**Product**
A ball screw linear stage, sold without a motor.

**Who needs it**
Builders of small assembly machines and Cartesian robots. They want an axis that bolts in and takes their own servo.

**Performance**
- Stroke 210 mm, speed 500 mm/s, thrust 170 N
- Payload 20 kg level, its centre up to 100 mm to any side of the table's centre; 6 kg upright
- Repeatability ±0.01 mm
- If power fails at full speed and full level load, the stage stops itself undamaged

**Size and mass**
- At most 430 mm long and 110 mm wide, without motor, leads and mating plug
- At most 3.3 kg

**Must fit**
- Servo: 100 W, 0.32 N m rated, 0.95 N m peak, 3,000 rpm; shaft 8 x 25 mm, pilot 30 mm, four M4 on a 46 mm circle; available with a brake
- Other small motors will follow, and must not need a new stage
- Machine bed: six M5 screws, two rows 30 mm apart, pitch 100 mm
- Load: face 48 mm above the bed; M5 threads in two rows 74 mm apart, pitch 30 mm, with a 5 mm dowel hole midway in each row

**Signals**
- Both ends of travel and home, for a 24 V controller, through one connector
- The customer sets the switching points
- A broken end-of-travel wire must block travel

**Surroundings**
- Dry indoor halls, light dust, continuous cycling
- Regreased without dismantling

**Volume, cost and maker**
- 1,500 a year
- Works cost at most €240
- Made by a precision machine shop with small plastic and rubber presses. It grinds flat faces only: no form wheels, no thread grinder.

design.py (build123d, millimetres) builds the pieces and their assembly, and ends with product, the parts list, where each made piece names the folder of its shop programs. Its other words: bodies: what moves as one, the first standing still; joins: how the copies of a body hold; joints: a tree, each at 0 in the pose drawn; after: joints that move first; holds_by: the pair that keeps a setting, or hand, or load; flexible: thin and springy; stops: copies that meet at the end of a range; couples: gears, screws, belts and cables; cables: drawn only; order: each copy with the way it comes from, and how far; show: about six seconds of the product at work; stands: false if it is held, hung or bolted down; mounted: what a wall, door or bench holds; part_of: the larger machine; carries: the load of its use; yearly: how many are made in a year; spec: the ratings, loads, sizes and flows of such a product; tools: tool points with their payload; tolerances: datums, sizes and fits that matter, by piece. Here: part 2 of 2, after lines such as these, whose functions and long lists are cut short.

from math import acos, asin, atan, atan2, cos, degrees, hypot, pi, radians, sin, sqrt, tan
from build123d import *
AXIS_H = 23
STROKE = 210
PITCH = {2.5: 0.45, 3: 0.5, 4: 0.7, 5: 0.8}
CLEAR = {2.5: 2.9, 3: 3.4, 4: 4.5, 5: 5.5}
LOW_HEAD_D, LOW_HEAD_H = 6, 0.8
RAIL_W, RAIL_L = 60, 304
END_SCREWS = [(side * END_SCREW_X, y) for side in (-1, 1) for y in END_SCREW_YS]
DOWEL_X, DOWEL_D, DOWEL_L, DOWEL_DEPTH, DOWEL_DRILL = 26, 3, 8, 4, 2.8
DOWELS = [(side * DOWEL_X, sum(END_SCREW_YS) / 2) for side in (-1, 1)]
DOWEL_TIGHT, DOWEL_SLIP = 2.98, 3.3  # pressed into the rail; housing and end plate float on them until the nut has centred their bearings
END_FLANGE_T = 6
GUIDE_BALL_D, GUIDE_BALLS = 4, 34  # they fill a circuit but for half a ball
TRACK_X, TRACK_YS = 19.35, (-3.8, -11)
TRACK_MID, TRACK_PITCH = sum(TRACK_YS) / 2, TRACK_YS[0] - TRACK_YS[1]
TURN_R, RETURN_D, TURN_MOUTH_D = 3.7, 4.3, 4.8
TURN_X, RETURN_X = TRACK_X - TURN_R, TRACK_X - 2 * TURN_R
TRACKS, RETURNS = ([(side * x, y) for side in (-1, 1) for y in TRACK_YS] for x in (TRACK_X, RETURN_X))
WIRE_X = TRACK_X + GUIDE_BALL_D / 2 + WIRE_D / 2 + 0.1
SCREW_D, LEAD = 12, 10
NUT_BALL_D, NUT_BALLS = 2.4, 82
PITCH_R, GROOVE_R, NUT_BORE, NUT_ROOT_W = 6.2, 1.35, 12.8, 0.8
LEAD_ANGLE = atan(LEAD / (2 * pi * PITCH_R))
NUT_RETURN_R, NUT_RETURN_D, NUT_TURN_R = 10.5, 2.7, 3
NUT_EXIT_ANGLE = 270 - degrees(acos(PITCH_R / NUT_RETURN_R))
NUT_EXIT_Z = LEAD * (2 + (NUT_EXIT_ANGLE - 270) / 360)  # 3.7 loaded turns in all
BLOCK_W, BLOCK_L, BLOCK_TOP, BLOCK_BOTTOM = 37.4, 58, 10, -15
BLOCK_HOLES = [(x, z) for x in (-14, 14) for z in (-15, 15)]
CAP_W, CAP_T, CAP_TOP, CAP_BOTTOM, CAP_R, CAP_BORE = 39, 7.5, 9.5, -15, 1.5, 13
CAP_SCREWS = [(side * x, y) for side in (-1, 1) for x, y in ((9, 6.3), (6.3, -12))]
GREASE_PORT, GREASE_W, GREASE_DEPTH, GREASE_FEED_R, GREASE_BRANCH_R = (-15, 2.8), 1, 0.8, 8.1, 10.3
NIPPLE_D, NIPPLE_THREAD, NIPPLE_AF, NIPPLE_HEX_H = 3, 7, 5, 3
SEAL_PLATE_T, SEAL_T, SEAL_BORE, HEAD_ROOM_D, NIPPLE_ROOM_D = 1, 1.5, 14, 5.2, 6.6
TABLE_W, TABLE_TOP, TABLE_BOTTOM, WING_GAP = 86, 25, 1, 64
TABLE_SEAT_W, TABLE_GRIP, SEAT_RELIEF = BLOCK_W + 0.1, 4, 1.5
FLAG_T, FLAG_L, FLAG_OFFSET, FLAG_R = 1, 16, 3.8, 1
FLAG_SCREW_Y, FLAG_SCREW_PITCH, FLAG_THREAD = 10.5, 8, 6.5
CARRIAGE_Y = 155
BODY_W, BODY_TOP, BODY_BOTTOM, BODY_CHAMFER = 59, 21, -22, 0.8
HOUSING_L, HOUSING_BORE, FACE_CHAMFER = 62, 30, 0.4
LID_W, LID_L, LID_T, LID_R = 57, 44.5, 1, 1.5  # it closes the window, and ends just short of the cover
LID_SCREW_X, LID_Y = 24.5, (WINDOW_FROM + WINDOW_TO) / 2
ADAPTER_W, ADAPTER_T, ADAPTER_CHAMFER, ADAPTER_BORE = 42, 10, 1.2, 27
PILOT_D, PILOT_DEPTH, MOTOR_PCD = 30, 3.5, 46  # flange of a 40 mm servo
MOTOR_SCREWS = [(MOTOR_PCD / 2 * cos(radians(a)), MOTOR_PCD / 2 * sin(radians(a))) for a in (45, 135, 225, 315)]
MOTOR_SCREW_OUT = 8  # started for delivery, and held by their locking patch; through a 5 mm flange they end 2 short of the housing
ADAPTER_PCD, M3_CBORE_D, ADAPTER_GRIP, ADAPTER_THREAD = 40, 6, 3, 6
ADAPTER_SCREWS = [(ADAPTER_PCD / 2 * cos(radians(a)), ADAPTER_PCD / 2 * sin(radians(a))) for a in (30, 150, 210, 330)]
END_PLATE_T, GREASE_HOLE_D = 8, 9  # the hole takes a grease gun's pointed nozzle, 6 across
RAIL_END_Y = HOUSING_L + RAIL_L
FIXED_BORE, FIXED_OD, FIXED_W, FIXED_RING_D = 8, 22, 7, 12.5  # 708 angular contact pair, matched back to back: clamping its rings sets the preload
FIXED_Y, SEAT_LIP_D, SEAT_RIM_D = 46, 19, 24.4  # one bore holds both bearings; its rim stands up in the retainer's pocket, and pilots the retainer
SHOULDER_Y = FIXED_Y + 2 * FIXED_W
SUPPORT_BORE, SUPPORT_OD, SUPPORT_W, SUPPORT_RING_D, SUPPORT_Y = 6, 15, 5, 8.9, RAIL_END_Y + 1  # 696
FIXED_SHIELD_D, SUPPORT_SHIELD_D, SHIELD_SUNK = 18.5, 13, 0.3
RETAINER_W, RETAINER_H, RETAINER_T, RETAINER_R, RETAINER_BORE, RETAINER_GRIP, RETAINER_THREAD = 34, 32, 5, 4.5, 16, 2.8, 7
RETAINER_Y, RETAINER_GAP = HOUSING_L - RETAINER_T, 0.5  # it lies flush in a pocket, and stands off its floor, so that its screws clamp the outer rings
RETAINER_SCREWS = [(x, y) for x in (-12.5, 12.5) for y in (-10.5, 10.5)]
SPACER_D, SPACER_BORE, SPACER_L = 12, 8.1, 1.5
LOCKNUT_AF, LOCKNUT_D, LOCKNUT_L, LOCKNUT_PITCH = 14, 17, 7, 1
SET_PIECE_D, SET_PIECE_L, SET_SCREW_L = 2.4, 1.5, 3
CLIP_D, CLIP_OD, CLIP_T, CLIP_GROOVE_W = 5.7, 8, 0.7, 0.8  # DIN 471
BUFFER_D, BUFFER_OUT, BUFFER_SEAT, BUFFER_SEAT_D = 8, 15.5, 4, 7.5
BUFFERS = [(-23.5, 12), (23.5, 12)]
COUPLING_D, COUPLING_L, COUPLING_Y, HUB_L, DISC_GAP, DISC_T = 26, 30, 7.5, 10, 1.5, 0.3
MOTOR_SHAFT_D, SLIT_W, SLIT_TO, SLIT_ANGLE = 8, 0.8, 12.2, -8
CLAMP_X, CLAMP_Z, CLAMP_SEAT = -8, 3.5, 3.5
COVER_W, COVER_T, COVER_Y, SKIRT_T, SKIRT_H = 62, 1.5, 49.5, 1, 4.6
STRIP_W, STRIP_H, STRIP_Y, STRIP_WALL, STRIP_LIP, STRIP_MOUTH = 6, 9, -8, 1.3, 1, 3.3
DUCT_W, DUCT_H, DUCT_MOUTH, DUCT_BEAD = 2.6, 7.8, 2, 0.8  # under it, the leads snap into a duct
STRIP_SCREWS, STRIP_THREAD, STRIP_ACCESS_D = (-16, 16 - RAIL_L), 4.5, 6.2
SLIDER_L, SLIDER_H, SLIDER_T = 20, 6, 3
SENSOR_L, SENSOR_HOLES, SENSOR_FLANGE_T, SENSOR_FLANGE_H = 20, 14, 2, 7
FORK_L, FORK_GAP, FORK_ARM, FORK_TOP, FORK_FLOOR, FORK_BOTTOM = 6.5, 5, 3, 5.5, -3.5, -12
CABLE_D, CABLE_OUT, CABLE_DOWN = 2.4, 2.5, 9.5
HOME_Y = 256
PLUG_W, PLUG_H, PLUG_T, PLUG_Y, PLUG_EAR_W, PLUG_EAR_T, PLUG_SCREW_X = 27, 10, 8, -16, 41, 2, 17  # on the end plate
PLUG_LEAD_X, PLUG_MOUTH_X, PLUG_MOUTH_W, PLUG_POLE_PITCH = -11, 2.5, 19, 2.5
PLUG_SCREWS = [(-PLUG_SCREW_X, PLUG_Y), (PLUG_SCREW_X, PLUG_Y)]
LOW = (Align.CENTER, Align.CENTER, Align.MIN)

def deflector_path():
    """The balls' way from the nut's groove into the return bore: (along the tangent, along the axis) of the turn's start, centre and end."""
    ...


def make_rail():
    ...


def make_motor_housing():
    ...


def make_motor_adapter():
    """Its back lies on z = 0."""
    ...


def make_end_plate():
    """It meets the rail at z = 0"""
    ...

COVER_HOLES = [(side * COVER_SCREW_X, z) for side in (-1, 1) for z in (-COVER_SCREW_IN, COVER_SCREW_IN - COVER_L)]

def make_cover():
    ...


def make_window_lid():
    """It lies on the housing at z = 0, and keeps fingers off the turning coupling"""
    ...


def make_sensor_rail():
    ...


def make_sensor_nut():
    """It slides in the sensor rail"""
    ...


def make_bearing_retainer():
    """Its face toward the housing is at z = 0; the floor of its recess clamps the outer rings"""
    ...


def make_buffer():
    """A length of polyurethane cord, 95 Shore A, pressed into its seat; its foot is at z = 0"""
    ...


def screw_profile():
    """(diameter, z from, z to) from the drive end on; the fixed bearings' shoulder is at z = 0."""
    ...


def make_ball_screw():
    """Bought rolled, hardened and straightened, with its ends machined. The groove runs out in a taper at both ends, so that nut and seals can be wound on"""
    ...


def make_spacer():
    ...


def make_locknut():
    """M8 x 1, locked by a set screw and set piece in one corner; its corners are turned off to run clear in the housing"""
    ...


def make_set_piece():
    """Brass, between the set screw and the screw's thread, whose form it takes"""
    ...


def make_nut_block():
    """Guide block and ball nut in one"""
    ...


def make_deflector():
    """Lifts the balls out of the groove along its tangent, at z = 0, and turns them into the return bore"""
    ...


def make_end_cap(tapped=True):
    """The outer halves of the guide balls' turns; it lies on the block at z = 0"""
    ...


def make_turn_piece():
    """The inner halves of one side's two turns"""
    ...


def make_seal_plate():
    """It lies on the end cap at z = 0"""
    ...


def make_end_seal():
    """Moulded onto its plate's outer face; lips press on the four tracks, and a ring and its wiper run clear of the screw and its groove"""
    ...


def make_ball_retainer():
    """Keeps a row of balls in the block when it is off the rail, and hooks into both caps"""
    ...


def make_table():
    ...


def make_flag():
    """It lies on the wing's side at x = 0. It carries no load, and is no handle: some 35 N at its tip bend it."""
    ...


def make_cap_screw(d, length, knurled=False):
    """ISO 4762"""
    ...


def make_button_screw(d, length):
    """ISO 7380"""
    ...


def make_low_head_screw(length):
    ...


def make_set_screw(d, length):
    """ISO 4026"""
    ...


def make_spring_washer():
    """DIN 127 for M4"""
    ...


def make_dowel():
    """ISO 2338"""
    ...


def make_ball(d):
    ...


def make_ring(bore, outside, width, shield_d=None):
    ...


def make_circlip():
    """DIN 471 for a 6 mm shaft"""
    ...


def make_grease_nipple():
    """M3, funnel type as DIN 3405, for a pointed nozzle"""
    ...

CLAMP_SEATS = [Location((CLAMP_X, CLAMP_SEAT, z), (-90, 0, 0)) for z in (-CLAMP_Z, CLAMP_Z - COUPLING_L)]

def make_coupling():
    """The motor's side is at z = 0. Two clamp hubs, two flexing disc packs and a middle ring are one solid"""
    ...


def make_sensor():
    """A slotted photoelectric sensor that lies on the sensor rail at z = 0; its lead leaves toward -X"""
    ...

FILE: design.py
def make_plug():
    """A keyed twelve-pole plug with a flange, which lies on the end plate at z = 0; it grips the three leads beside its mouth"""
    with BuildPart() as plug:
        with BuildSketch():
            RectangleRounded(PLUG_EAR_W, PLUG_H, 2)
            with GridLocations(2 * PLUG_SCREW_X, 0, 2, 1):
                Circle(CLEAR[3] / 2, mode=Mode.SUBTRACT)
        extrude(amount=PLUG_EAR_T)
        Box(PLUG_W, PLUG_H, PLUG_T, align=LOW)
        with BuildSketch(Plane.XY.offset(PLUG_T)), Locations((-PLUG_MOUTH_X, 0)):
            RectangleRounded(PLUG_MOUTH_W, 3 * PLUG_POLE_PITCH, 0.8)
            with Locations((PLUG_POLE_PITCH, 1.5 * PLUG_POLE_PITCH)):
                Rectangle(PLUG_POLE_PITCH, PLUG_POLE_PITCH, mode=Mode.SUBTRACT)
            with GridLocations(PLUG_POLE_PITCH, PLUG_POLE_PITCH, 6, 2):
                Circle(0.4, mode=Mode.SUBTRACT)
        extrude(amount=PLUG_EAR_T - PLUG_T, mode=Mode.SUBTRACT)
    return plug.part


# ---------------------------------------------------------------- places

def station(y):
    """On the screw's axis at y, with Z toward the motor."""
    return Location((0, y, AXIS_H), (90, 0, 0))


def nut_place(s):
    """A ball's centre in the motor's half of the nut's circuit; s runs from where it leaves the groove, and is negative along the groove."""
    _, centre, end = deflector_path()
    if s < 0:
        turn, along, z = degrees(s * cos(LEAD_ANGLE) / PITCH_R), 0, s * sin(LEAD_ANGLE)
    elif s < NUT_STRAIGHT:
        turn, along, z = 0, s * cos(LEAD_ANGLE), s * sin(LEAD_ANGLE)
    elif s < NUT_STRAIGHT + NUT_BEND:
        angle = pi / 2 + LEAD_ANGLE - (s - NUT_STRAIGHT) / NUT_TURN_R
        turn, along, z = 0, centre[0] + NUT_TURN_R * cos(angle), centre[1] + NUT_TURN_R * sin(angle)
    else:
        turn, along, z = 0, end[0], end[1] - (s - NUT_STRAIGHT - NUT_BEND)
    return Rot(0, 0, NUT_EXIT_ANGLE + turn) * Pos(PITCH_R, along, NUT_EXIT_Z + z)


def guide_place(s):
    """(x, z) in the motor's half of a guide circuit; s runs from the track's end, and is negative along the track."""
    if s < 0:
        return TRACK_X, BLOCK_L / 2 + s
    if s < GUIDE_BEND:
        return TURN_X + TURN_R * cos(pi * s / GUIDE_BEND), BLOCK_L / 2 + TURN_R * sin(pi * s / GUIDE_BEND)
    return RETURN_X, BLOCK_L / 2 + GUIDE_BEND - s


NUT_LOADED, NUT_STRAIGHT = NUT_EXIT_Z / sin(LEAD_ANGLE), hypot(*deflector_path()[0])
NUT_BEND, NUT_BACK = NUT_TURN_R * (pi / 2 + LEAD_ANGLE), NUT_EXIT_Z + deflector_path()[2][1]
NUT_RUNS = [(k + 0.5) * (NUT_LOADED + NUT_STRAIGHT + NUT_BEND + NUT_BACK) / (NUT_BALLS // 2) - NUT_LOADED for k in range(NUT_BALLS // 2)]
GUIDE_BEND = GUIDE_BALL_D * pi / (2 * asin(GUIDE_BALL_D / 2 / TURN_R))  # a turn's length along the chords from ball to ball
GUIDE_RUNS = [(k + 0.5) * (BLOCK_L + GUIDE_BEND) / (GUIDE_BALLS // 2) - BLOCK_L / 2 for k in range(GUIDE_BALLS // 2)]
CARRIAGE = station(CARRIAGE_Y)
HALVES = [CARRIAGE, CARRIAGE * Rot(0, 180, 0)]  # the motor's end of the block, and the far one
NUT_BALL_SLOTS = [(n, s) for n in range(2) for s in NUT_RUNS]
GUIDE_BALL_SLOTS = [(n, side, s) for n in range(2) for side in (-1, 1) for s in reversed(GUIDE_RUNS)]  # as they are fed in; each has a ball in both rows
GUIDE_BALL_PLACES = [HALVES[n] * Pos(side * guide_place(s)[0], y, guide_place(s)[1]) for n, side, s in GUIDE_BALL_SLOTS for y in TRACK_YS]
SENSOR_YS = [HOME_Y - SENSOR_L, HOME_Y, HOME_Y + SENSOR_L]

if __name__ == "__main__":
    housing, rail_start, rail_end = station(0), station(HOUSING_L), station(RAIL_END_Y)
    up, left, back = Rot(-90, 0, 0), Rot(0, -90, 0), Rot(0, 180, 0)
    cover = station(COVER_Y) * Pos(0, BODY_TOP)
    lid = housing * Pos(0, BODY_TOP, -LID_Y) * up
    strip = rail_start * Pos(-RAIL_W / 2, STRIP_Y)
    sensors = [station(y) * Pos(-RAIL_W / 2 - STRIP_W, STRIP_Y) * left for y in SENSOR_YS]
    coupling = station(COUPLING_Y) * Rot(0, 0, SLIT_ANGLE)
    locknut = station(FIXED_Y - SPACER_L)
    set_piece = locknut * Pos(0, FIXED_BORE / 2, LOCKNUT_L / 2) * up
    plug = rail_end * back * Pos(0, 0, END_PLATE_T)
    screw = station(SHOULDER_Y) * Rot(0, 0, 270 + 360 * (CARRIAGE_Y - SHOULDER_Y) / LEAD)  # its groove lines up with the nut's
    caps = [half * Pos(0, 0, BLOCK_L / 2) for half in HALVES]
    plates = [cap * Pos(0, 0, CAP_T) for cap in caps]
    retainer = station(RETAINER_Y)
    fixed = [station(FIXED_Y + FIXED_W), station(SHOULDER_Y)]
    support = station(SUPPORT_Y + SUPPORT_W)

    buffer, deflector, end_cap, turn_piece = make_buffer(), make_deflector(), make_end_cap(), make_turn_piece()
    end_seal, seal_plate, ball_retainer = make_end_seal(), make_seal_plate(), make_ball_retainer()
    sensor, sensor_nut = make_sensor(), make_sensor_nut()
    guide_ball, nut_ball, dowel, washer = make_ball(GUIDE_BALL_D), make_ball(NUT_BALL_D), make_dowel(), make_spring_washer()
    fixed_inner, fixed_outer = make_ring(FIXED_BORE, FIXED_RING_D, FIXED_W), make_ring(FIXED_RING_D + 0.1, FIXED_OD, FIXED_W, FIXED_SHIELD_D)
    m3x8, m4x14, m5x10, clamp_screw = make_cap_screw(3, 8), make_cap_screw(4, 14), make_cap_screw(5, 10), make_cap_screw(2.5, 8)
    cap_screw, button_screw, long_button_screw = make_button_screw(2.5, 12), make_button_screw(3, 6), make_button_screw(3, 8)
    cover_screw, strip_screw, motor_screw = make_low_head_screw(6), make_low_head_screw(5), make_cap_screw(4, 14, knurled=True)

    assembly = Compound(children=[
        rail_start * make_rail(),  # Rail-1
        housing * make_motor_housing(),  # Motor housing-1
        housing * make_motor_adapter(),  # Motor adapter-1
        rail_end * make_end_plate(),  # End plate-1
        cover * make_cover(),  # Cover-1
        lid * make_window_lid(),  # Window lid-1
        strip * make_sensor_rail(),  # Sensor rail-1
        retainer * make_bearing_retainer(),  # Bearing retainer-1
        *[end * Pos(x, y, -BUFFER_SEAT) * buffer for end in (rail_start * back, rail_end) for x, y in BUFFERS],  # Buffer
        screw * make_ball_screw(),  # Ball screw-1
        station(FIXED_Y) * make_spacer(),  # Spacer-1
        locknut * Rot(0, 0, 45) * make_locknut(),  # Locknut-1
        set_piece * make_set_piece(),  # Set piece-1
        set_piece * Pos(0, 0, SET_PIECE_L + SET_SCREW_L) * make_set_screw(3, SET_SCREW_L),  # Set screw-1
        *[place * fixed_inner for place in fixed],  # Fixed bearing inner ring
        *[place * fixed_outer for place in fixed],  # Fixed bearing outer ring
        support * make_ring(SUPPORT_BORE, SUPPORT_RING_D, SUPPORT_W),  # Support bearing inner ring-1
        support * make_ring(SUPPORT_RING_D + 0.1, SUPPORT_OD, SUPPORT_W, SUPPORT_SHIELD_D),  # Support bearing outer ring-1
        support * Pos(0, 0, -CLIP_T) * make_circlip(),  # Circlip-1
        coupling * make_coupling(),  # Coupling-1
        *[coupling * seat * clamp_screw for seat in CLAMP_SEATS],  # Clamp screw
        CARRIAGE * make_nut_block(),  # Nut block-1
        *[half * Location((0, 0, NUT_EXIT_Z), NUT_EXIT_ANGLE) * deflector for half in HALVES],  # Deflector
        *[HALVES[n] * nut_place(s) * nut_ball for n, s in NUT_BALL_SLOTS],  # Nut ball
        *[place * guide_ball for place in GUIDE_BALL_PLACES],  # Guide ball
        *[cap * end_cap for cap in caps],  # End cap
        *[cap * Pos(side * TURN_X, TRACK_MID) * turn_piece for cap in caps for side in (-1, 1)],  # Turn piece
        *[half * Pos(WIRE_X, y) * ball_retainer for half in HALVES for y in TRACK_YS],  # Ball retainer
        *[plate * end_seal for plate in plates],  # End seal
        *[plate * seal_plate for plate in plates],  # Seal plate
        *[plate * Pos(x, y, SEAL_PLATE_T) * cap_screw for plate in plates for x, y in CAP_SCREWS],  # End cap screw
        plates[1] * Pos(*GREASE_PORT, SEAL_PLATE_T) * make_grease_nipple(),  # Grease nipple-1
        plates[0] * Pos(*GREASE_PORT, SEAL_PLATE_T) * long_button_screw,  # Grease plug-1
        CARRIAGE * make_table(),  # Table-1
        *[CARRIAGE * Pos(x, BLOCK_TOP + TABLE_GRIP, z) * up * m5x10 for x, z in BLOCK_HOLES],  # Table screw
        CARRIAGE * Pos(-TABLE_W / 2, 0) * make_flag(),  # Flag-1
        *[CARRIAGE * Pos(-TABLE_W / 2 - FLAG_T, FLAG_SCREW_Y, side * FLAG_SCREW_PITCH / 2) * left * button_screw for side in (-1, 1)],  # Flag screw
        *[end * Pos(x, y, -DOWEL_L / 2) * dowel for end in (rail_start, rail_end) for x, y in DOWELS],  # Dowel
        *[end * Pos(x, y, END_FLANGE_T) * m4x14 for end in (rail_start, rail_end * back) for x, y in END_SCREWS],  # Rail screw
        *[retainer * back * Pos(x, y, RETAINER_GRIP) * long_button_screw for x, y in RETAINER_SCREWS],  # Retainer screw
        *[housing * Pos(x, y, ADAPTER_GRIP) * m3x8 for x, y in ADAPTER_SCREWS],  # Adapter screw
        *[housing * Pos(x, y, ADAPTER_T) * washer for x, y in MOTOR_SCREWS],  # Spring washer
        *[housing * Pos(x, y, ADAPTER_T + MOTOR_SCREW_OUT) * motor_screw for x, y in MOTOR_SCREWS],  # Motor screw
        *[cover * Pos(x, COVER_T, z) * up * cover_screw for x, z in COVER_HOLES],  # Cover screw
        *[lid * Pos(side * LID_SCREW_X, 0, LID_T) * button_screw for side in (-1, 1)],  # Lid screw
        *[strip * Pos(-STRIP_WALL, 0, z) * left * strip_screw for z in STRIP_SCREWS],  # Sensor rail screw
        *[place * sensor for place in sensors],  # Sensor
        *[place * Pos(0, 0, -STRIP_LIP) * sensor_nut for place in sensors],  # Sensor nut
        *[place * Pos(side * SENSOR_HOLES / 2, 0, SENSOR_FLANGE_T) * button_screw for place in sensors for side in (-1, 1)],  # Sensor screw
        plug * Pos(0, PLUG_Y) * make_plug(),  # Sensor plug-1
        *[plug * Pos(x, y, PLUG_EAR_T) * long_button_screw for x, y in PLUG_SCREWS],  # Plug screw
    ])


# ---------------------------------------------------------------- product

def copies(name, count):
    return [f"{name}-{n + 1}" for n in range(count)]


def made(name, material, finish, **more):
    return {name: {"folder": name.lower().replace(" ", "_"), "material": material, "finish": finish, **more}}


def thread(male, d, pitch, start, end):
    return {"male": male, "d": d, "pitch": pitch, "from": list(start), "to": list(end)}


def put(names, way, travel=30, **more):
    return {"put": [names] if isinstance(names, str) else names, "from": way, "travel": travel, **more}


def one_by_one(names, way, travel):
    return [put(name, way, travel) for name in names]


MOTOR, FAR, ABOVE, LEFT, RIGHT = [0, -1, 0], [0, 1, 0], [0, 0, 1], [-1, 0, 0], [1, 0, 0]
BLACK = "#2b2d38 anodised aluminium"
ON_AXIS = [0, CARRIAGE_Y, AXIS_H]
# From buffer to buffer: the stroke and 2.5 more at each end. The buffers then give up to 5.3, before the block's plug or seals would meet housing or end plate
TRAVEL = [HOUSING_L + BUFFER_OUT + BLOCK_L / 2 - CARRIAGE_Y, RAIL_END_Y - BUFFER_OUT - BLOCK_L / 2 - CARRIAGE_Y]
STROKE_ENDS = [sum(TRAVEL) / 2 - STROKE / 2, sum(TRAVEL) / 2 + STROKE / 2]
DEGREES_PER_MM = 360 / LEAD
LOCK_THREAD = screw_profile()["thread"]
# A limit trips 0.5 outside the stroke. With the motor's torque off, the buffers alone stop 20 kg from 500 mm/s;
# the guide bears such a stop if the load's centre is no more than 25 above the table
LIMIT_GAP = FLAG_L / 2 + 0.5
SENSOR_X = -RAIL_W / 2 - STRIP_W
# Each limit sensor: its body, its copy, and how far it slides until its nut meets which screw of the sensor rail
LIMITS = [("near limit", 1, HOUSING_L - STRIP_SCREWS[0] + (LOW_HEAD_D + SLIDER_L) / 2 - SENSOR_YS[0], "Sensor rail screw-1"),
          ("far limit", 3, HOUSING_L - STRIP_SCREWS[1] - (LOW_HEAD_D + SLIDER_L) / 2 - SENSOR_YS[2], "Sensor rail screw-2")]


def sensor_set(n):
    return [f"Sensor-{n}", f"Sensor nut-{n}", f"Sensor screw-{2 * n - 1}", f"Sensor screw-{2 * n}"]


def moves(points):
    return [[round(v, 3) for v in b - a] for a, b in zip(points, points[1:])]


def nut_feed():
    """Steps that fill the nut from its bore, with both deflectors in place. The first balls are pushed in at the deflectors' mouths, on round the turns
    and into the return bore. The others are laid into the greased groove from the far end on, and a loading sleeve follows them until the screw drives it out."""
    unloaded = [(n, s) for n, s in reversed(NUT_BALL_SLOTS) if s > 0]
    loaded = [(n, s) for n, runs in ((1, reversed(NUT_RUNS)), (0, NUT_RUNS)) for s in runs if s < 0]
    steps = []
    for n, s in unloaded + loaded:
        runs = [s, *[run for run in (*(NUT_STRAIGHT + NUT_BEND * part / 6 for part in range(6, -1, -1)), 0) if run < s]]
        points = [(HALVES[n] * nut_place(run)).position for run in runs]
        points += [Vector(0, y, AXIS_H) for y in (points[-1].Y, CARRIAGE_Y - BLOCK_L / 2 - 2 * NUT_BALL_D)]
        steps.append({"put": [f"Nut ball-{NUT_BALL_SLOTS.index((n, s)) + 1}"], "path": moves(points)})
    return steps


def cap_end(n, way):
    """Steps that fit an empty end cap; its turn pieces stick in grease."""
    return [{"group": f"cap {n + 1}", "steps": [{"put": [f"End cap-{n + 1}"]}, put(copies("Turn piece", 4)[2 * n:2 * n + 2], [-v for v in way], 12)]},
            put(f"@cap {n + 1}", way, 200)]


def seal_end(n, way):
    """Steps that wind a seal along the screw, and screw it and its cap down over the retainers' hooks."""
    return [{"group": f"seal {n + 1}", "steps": [{"put": [f"Seal plate-{n + 1}"]}, put(f"End seal-{n + 1}", way, 5)]},
            put(f"@seal {n + 1}", way, 200, lead=LEAD, at=ON_AXIS), put(copies("End cap screw", 8)[4 * n:4 * n + 4], way, 20)]


def guide_feed():
    """Steps that fill the closed guide circuits: each ball snaps in past its retainer at the middle of the track, and pushes the others on round the turn."""
    steps = []
    for k, (n, side, s) in enumerate(GUIDE_BALL_SLOTS):
        runs = [s, *[run for run in (GUIDE_BEND * part / 8 for part in range(8, -1, -1)) if run < s], *GUIDE_RUNS[:s > GUIDE_RUNS[0]]]
        x, z = guide_place(GUIDE_RUNS[0])
        corners = [*[(guide_place(run)[0], 0, guide_place(run)[1]) for run in runs], (x + 10, 9.5, z)]
        points = [(HALVES[n] * Pos(side * x, y, z)).position for x, y, z in corners]
        steps.append({"put": [f"Guide ball-{2 * k + 1}", f"Guide ball-{2 * k + 2}"], "path": moves(points)})
    return steps


def sensor_lead(n, body, spare):
    """From the sensor's moulded grip down, under the duct's wall into the duct, and on to the plug."""
    y, x, low = SENSOR_YS[n] + FORK_L / 2, -RAIL_W / 2 - DUCT_W / 2, CABLE_D / 2 + 0.1
    z, plug_y = AXIS_H + STRIP_Y - STRIP_H / 2 - (n + 0.5) * CABLE_D, RAIL_END_Y + END_PLATE_T + PLUG_T
    loop_y, out_x = plug_y + CABLE_D + spare / 2, SENSOR_X - CABLE_OUT
    return {"d": CABLE_D, "finish": "black rubber", "through": [
        [body, [out_x, y, AXIS_H + STRIP_Y - CABLE_DOWN], FAR], [body, [(out_x + x) / 2, y + 0.7 * SENSOR_L, low], [sin(radians(25)), cos(radians(25)), 0]],
        [body, [x, y + 1.25 * SENSOR_L, low], FAR], [body, [x, y + 2.25 * SENSOR_L, z], FAR],
        ["frame", [x, RAIL_END_Y, z], FAR], ["frame", [x, loop_y, z], FAR], ["frame", [(x + PLUG_LEAD_X) / 2, loop_y + (PLUG_LEAD_X - x) / 2, z], RIGHT],
        ["frame", [PLUG_LEAD_X, loop_y, z], MOTOR], ["frame", [PLUG_LEAD_X, plug_y, z], MOTOR]]}


CLAMP_WAY = [-sin(radians(SLIT_ANGLE)), 0, cos(radians(SLIT_ANGLE))]

product = {
    "name": "LK60 ball screw linear stage, 210 mm stroke",
    "yearly": 1500,
    "pieces": {
        **made("Rail", "steel C45", "blackened steel"),
        **made("Motor housing", "aluminium 6061-T6", BLACK),
        **made("Motor adapter", "aluminium 6061-T6", BLACK),
        **made("End plate", "aluminium 6061-T6", BLACK),
        **made("Cover", "aluminium 6063-T6", BLACK),
        **made("Window lid", "stainless steel 304", "stainless steel"),
        **made("Sensor rail", "aluminium 6063-T6", "aluminium"),
        **made("Sensor nut", "mild steel S235", "zinc steel"),
        **made("Bearing retainer", "steel C45", "blackened steel"),
        **made("Buffer", "TPU", "black rubber"),
        **made("Spacer", "free-cutting steel 11SMnPb30", "blackened steel"),
        **made("Locknut", "free-cutting steel 11SMnPb30", "blackened steel", threads=[thread(False, FIXED_BORE, LOCKNUT_PITCH, (0, 0, 0), (0, 0, LOCKNUT_L))]),
        **made("Set piece", "brass C360", "brass"),
        **made("Nut block", "case-hardening steel 16MnCr5", "steel"),
        **made("Deflector", "acetal (POM)", "white plastic"),
        **made("End cap", "acetal (POM)", "green plastic"),
        **made("Turn piece", "acetal (POM)", "white plastic"),
        **made("Ball retainer", "stainless spring steel 301", "stainless steel", flexible=True),
        **made("End seal", "rubber NBR", "black rubber"),
        **made("Seal plate", "stainless steel 304", "stainless steel"),
        **made("Table", "aluminium 6061-T6", BLACK),
        **made("Flag", "stainless steel 304", "stainless steel"),
        "Ball screw": {"bought": "rolled ball screw shaft 12 x 10, grade C7, 58 HRC, ends machined for 8 and 6 mm bearings", "material": "steel", "finish": "steel", "grams": 268,
                       "threads": [thread(True, FIXED_BORE, LOCKNUT_PITCH, (0, 0, LOCK_THREAD[1]), (0, 0, LOCK_THREAD[2]))]},
        # Balls are picked from graded sizes until they take up the play of each guide and nut; all are drawn at the nominal size
        "Guide ball": {"bought": f"BALL {GUIDE_BALL_D}"},
        "Nut ball": {"bought": f"BALL {NUT_BALL_D}"},
        "Fixed bearing inner ring": {"bought": "angular contact ball bearing 708 8x22x7", "material": "steel", "finish": "steel", "grams": 4},
        "Fixed bearing outer ring": {"bought": "angular contact ball bearing 708 8x22x7", "material": "steel", "finish": "steel", "grams": 8},
        "Support bearing inner ring": {"bought": "BEARING 696"},
        "Support bearing outer ring": {"bought": "BEARING 696"},
        "Circlip": {"bought": "circlip DIN 471 6x0.7", "material": "spring steel", "finish": "blackened steel", "grams": 0.1, "flexible": True},
        "Coupling": {"bought": "double disc coupling 26 x 30, clamp hubs, bores 8 and 6, 1.5 N m", "material": "aluminium", "finish": "aluminium", "grams": 32,
                     "threads": [thread(False, 2.5, PITCH[2.5], (CLAMP_X, -SLIT_W / 2, seat.position.Z), (CLAMP_X, -COUPLING_D / 3, seat.position.Z)) for seat in CLAMP_SEATS]},
        # The screws of the carriage, the retainer (1 N m) and the rail's ends, and the set screw, go in with thread locker
        "Clamp screw": {"bought": "ISO4762 M2.5x8", "finish": "blackened steel"},
        "Set screw": {"bought": "ISO4026 M3x3"},
        "Grease plug": {"bought": "ISO7380 M3x8"},  # it blanks the spare port, and its head seats on the steel seal plate, as the nipple does
        "Grease nipple": {"bought": "grease nipple M3, funnel type", "material": "brass", "finish": "nickel", "grams": 1,
                          "threads": [thread(True, NIPPLE_D, PITCH[NIPPLE_D], (0, 0, 0), (0, 0, -NIPPLE_THREAD))]},
        "End cap screw": {"bought": "ISO7380 M2.5x12"},
        "Table screw": {"bought": "ISO4762 M5x10", "finish": "blackened steel"},
        "Flag screw": {"bought": "ISO7380 M3x6"},
        "Lid screw": {"bought": "ISO7380 M3x6"},
        "Dowel": {"bought": f"ISO2338 {DOWEL_D}x{DOWEL_L}"},
        "Rail screw": {"bought": "ISO4762 M4x14", "finish": "blackened steel"},
        "Retainer screw": {"bought": "ISO7380 M3x8", "finish": "blackened steel"},
        "Adapter screw": {"bought": "ISO4762 M3x8", "finish": "blackened steel"},
        # These washers hang loose, and their screws draw up against nothing, until the buyer bolts the motor on
        "Spring washer": {"bought": "split lock washer DIN 127 M4", "material": "stainless steel", "finish": "stainless steel", "grams": 0.2},
        "Motor screw": {"bought": "ISO4762 M4x14", "finish": "stainless steel"},
        "Cover screw": {"bought": "ultra-low head socket screw M3x6", "material": "steel", "finish": "blackened steel", "grams": 0.5, "threads": [thread(True, 3, PITCH[3], (0, 0, 0), (0, 0, -6))]},
        "Sensor rail screw": {"bought": "ultra-low head socket screw M3x5", "material": "steel", "finish": "blackened steel", "grams": 0.5, "threads": [thread(True, 3, PITCH[3], (0, 0, 0), (0, 0, -5))]},
        "Sensor": {"bought": "slotted photoelectric sensor, 5 mm gap, NPN, 5 to 24 V, 15 mA, with lead", "material": "plastic", "finish": "black plastic", "grams": 4},
        "Sensor screw": {"bought": "ISO7380 M3x6"},
        "Sensor plug": {"bought": "keyed flange plug, 12 poles, 3 A, with cable grip", "material": "plastic", "finish": "black plastic", "grams": 4},
        "Plug screw": {"bought": "ISO7380 M3x8"},
    },
    "bodies": {
        "frame": ["Rail-1"],
        "screw": ["Ball screw-1", "Spacer-1", "Locknut-1", "Set piece-1", "Set screw-1", *copies("Fixed bearing inner ring", 2), "Support bearing inner ring-1", "Circlip-1",
                  "Coupling-1", *copies("Clamp screw", 2)],
        "carriage": ["Nut block-1", *copies("Deflector", 2), *copies("Nut ball", NUT_BALLS), *copies("Guide ball", len(GUIDE_BALL_PLACES)), *copies("End cap", 2),
                     *copies("Turn piece", 4), *copies("Ball retainer", len(TRACKS)), *copies("End seal", 2), *copies("Seal plate", 2), *copies("End cap screw", 8),
                     "Grease nipple-1", "Grease plug-1", "Table-1", *copies("Table screw", 4), "Flag-1", *copies("Flag screw", 2)],
        "near limit": sensor_set(1),
        "home": sensor_set(2),
        "far limit": sensor_set(3),
    },
    "joins": [["Coupling-1", "Ball screw-1", "clamp"],
              *[[buffer, "Motor housing-1" if n < 2 else "End plate-1", "press"] for n, buffer in enumerate(copies("Buffer", 4))],
              *[[dowel, "Rail-1", "press"] for dowel in copies("Dowel", 4)],
              *[[f"End seal-{n}", f"Seal plate-{n}", "overmould"] for n in (1, 2)]],
    "joints": [
        {"name": "screw", "type": "hinge", "on": "frame", "moves": "screw", "at": [0, FIXED_Y + FIXED_W, AXIS_H], "axis": MOTOR, "range": [end * DEGREES_PER_MM for end in TRAVEL]},
        {"name": "travel", "type": "slide", "on": "frame", "moves": "carriage", "at": ON_AXIS, "axis": FAR, "range": TRAVEL},
        # The sensors are slid along their rail by hand, and clamped by their screws; the home sensor has the room that the limits leave it
        *[{"name": f"set {name}", "type": "slide", "on": "frame", "moves": name, "at": [SENSOR_X, SENSOR_YS[n - 1], AXIS_H + STRIP_Y], "axis": FAR,
           "range": sorted([0, reach]), "holds_by": [f"Sensor nut-{n}", "Sensor rail-1"]} for name, n, reach, _ in LIMITS],
        {"name": "set home", "type": "slide", "on": "frame", "moves": "home", "at": [SENSOR_X, HOME_Y, AXIS_H + STRIP_Y], "axis": FAR,
         "range": [reach for _, _, reach, _ in LIMITS], "after": {f"set {name}": reach for name, _, reach, _ in LIMITS}, "holds_by": ["Sensor nut-2", "Sensor rail-1"]},
    ],
    "stops": [{"joint": "travel", "at": end, "between": ["Table-1", f"Buffer-{n}"]} for n, end in zip((1, 3), TRAVEL)]
             + [{"joint": f"set {name}", "at": reach, "between": [f"Sensor nut-{n}", screw]} for name, n, reach, screw in LIMITS]
             + [{"joint": f"set {name}", "at": 0, "between": [f"Sensor-{n}", "Sensor-2"]} for name, n, _, _ in LIMITS]
             + [{"joint": "set home", "at": reach, "between": ["Sensor-2", f"Sensor-{n}"]} for _, n, reach, _ in LIMITS],
    "couples": [{"follows": "travel", "drive": "screw", "ratio": 1 / DEGREES_PER_MM, "between": ["Nut ball-1", "Ball screw-1"]}],
    # A bare axis, sold without a drive: the buyer's 100 W servo turns the coupling, and holds the brake and the encoder
    "tools": [{"on": "Table-1", "at": [0, CARRIAGE_Y, AXIS_H + TABLE_TOP], "payload_kg": 20}],

    "order": [
        {"group": "carriage", "steps": [
            {"put": ["Nut block-1"]},
            put("Deflector-1", MOTOR, 20), put("Deflector-2", FAR, 20), *nut_feed(),
            put("Ball screw-1", FAR, 160, lead=LEAD, at=ON_AXIS),
            *cap_end(0, MOTOR), *cap_end(1, FAR),
            put(copies("Ball retainer", 4)[:2], RIGHT, 20), put(copies("Ball retainer", 4)[2:], LEFT, 20),
            *seal_end(0, MOTOR), *seal_end(1, FAR), *guide_feed(),
            put("Grease plug-1", MOTOR, 12), put("Grease nipple-1", FAR, 12)]},
        {"group": "housing", "steps": [
            {"put": ["Motor housing-1"]},
            *[put([f"Fixed bearing inner ring-{n}", f"Fixed bearing outer ring-{n}"], FAR) for n in (1, 2)],
            put("Bearing retainer-1", FAR), put(copies("Retainer screw", 4), FAR), put(copies("Buffer", 4)[:2], FAR)]},
        {"group": "end", "steps": [{"put": ["End plate-1"]}, put(copies("Buffer", 4)[2:], MOTOR)]},
        {"group": "coupling", "steps": [{"put": ["Coupling-1"]}, put(copies("Clamp screw", 2), CLAMP_WAY, 20)]},
        {"put": ["Rail-1"]},
        put(copies("Dowel", 4)[:2], MOTOR), put(copies("Dowel", 4)[2:], FAR),
        put("@carriage", FAR, 344),
        # The bearings go onto the screw, and housing and end plate onto their dowels. Each one's rail screws are tightened with the block
        # run up to that end, where the nut centres the screw and its bearing
        put("@housing", MOTOR, 45),
        put("Spacer-1", MOTOR, 55), put("Locknut-1", MOTOR, 55), put("Set piece-1", ABOVE), put("Set screw-1", ABOVE),
        *[{"put": copies("Rail screw", 8)[2 * n:2 * n + 2], "path": [[0, -16, 0], [12 * side, 0, 0]]} for n, side in enumerate((-1, 1))],
        put("@end", FAR), put(["Support bearing inner ring-1", "Support bearing outer ring-1"], FAR), put("Circlip-1", FAR),
        put(copies("Rail screw", 8)[4:], FAR),
        put("Sensor rail-1", LEFT), *one_by_one(copies("Sensor nut", 3), FAR, 144), put(copies("Sensor rail screw", 2), LEFT),
        *one_by_one(copies("Sensor", 3), LEFT, 30), put(copies("Sensor screw", 6), LEFT), put("Sensor plug-1", FAR), put(copies("Plug screw", 2), FAR),
        put("Table-1", ABOVE), put(copies("Table screw", 4), ABOVE), put("Flag-1", LEFT), put(copies("Flag screw", 2), LEFT),
        put("@coupling", MOTOR, 45),
        put("Motor adapter-1", MOTOR), put(copies("Adapter screw", 4), MOTOR),
        put("Cover-1", ABOVE), put(copies("Cover screw", 4), ABOVE),
        put("Window lid-1", ABOVE), put(copies("Lid screw", 2), ABOVE),
        put(copies("Spring washer", 4), MOTOR), put(copies("Motor screw", 4), MOTOR),
    ],
    "show": [{"move": {"set near limit": CARRIAGE_Y + STROKE_ENDS[0] - LIMIT_GAP - SENSOR_YS[0], "set home": CARRIAGE_Y - FLAG_L / 2 - HOME_Y,
                       "set far limit": CARRIAGE_Y + STROKE_ENDS[1] + LIMIT_GAP - SENSOR_YS[2]}, "seconds": 1},
             *[{"move": {"screw": place * DEGREES_PER_MM}, "seconds": seconds} for place, seconds in ((STROKE_ENDS[0], 1), (STROKE_ENDS[1], 2), (0, 2))]],
    # Supply: 24 V from the host's controller, 3 x 15 mA, through Sensor plug-1. Each lead has four cores: 24 V, 0 V, and two NPN outputs for light-on and dark-on
    #   Sensor-1, motor-end limit: poles 1 to 4, to the servo drive's negative limit input, on light-on, so that a broken lead blocks travel
    #   Sensor-2, home: poles 5 to 8, to the drive's home input
    #   Sensor-3, far limit: poles 9 to 12, to the drive's positive limit input, on light-on
    # Motor, brake, encoder and stop button are the host's, and none of their cables passes through the stage.
    "cables": [sensor_lead(0, "near limit", -LIMITS[0][2]), sensor_lead(1, "home", -LIMITS[0][2]), sensor_lead(2, "far limit", 0)],
    # The rail's dowel holes are the datum of its tracks, and stay tight on an m6 dowel over their whole band
    "tolerances": {"Rail": {"general": "ISO 2768-mK", "features": [{"at": [x, y, z], "d": DOWEL_TIGHT, "size": [0, 0.02], "position": 0.04}
                                                                   for z in (-DOWEL_DEPTH / 2, DOWEL_DEPTH / 2 - RAIL_L) for x, y in DOWELS]}},
    "carries": [{"on": ["Table-1"], "newtons": 200}],
    # 0.32 N m on a 10 mm lead gives 181 N at 90% efficiency, of which the guide and its lips take about 5; 3000 rpm give 500 mm/s
    # The screw runs back under load: upright, the motor needs its brake
    "spec": {"grams": 2950, "size": [None, None, AXIS_H + TABLE_TOP], "volts": 24, "mates": [["Motor adapter-1", f"PCD {MOTOR_PCD}"]],
             "work": [{"drive": "screw", "by": "motor", "out": "travel", "travel": STROKE, "newtons": 170, "rated": 320}],
             "loads": [{"joint": "travel", "newtons": 170}]},
    "part_of": "Cartesian robot or assembly machine, with its servo motor",
    "stands": False,
    "mounted": ["Rail-1"],
}
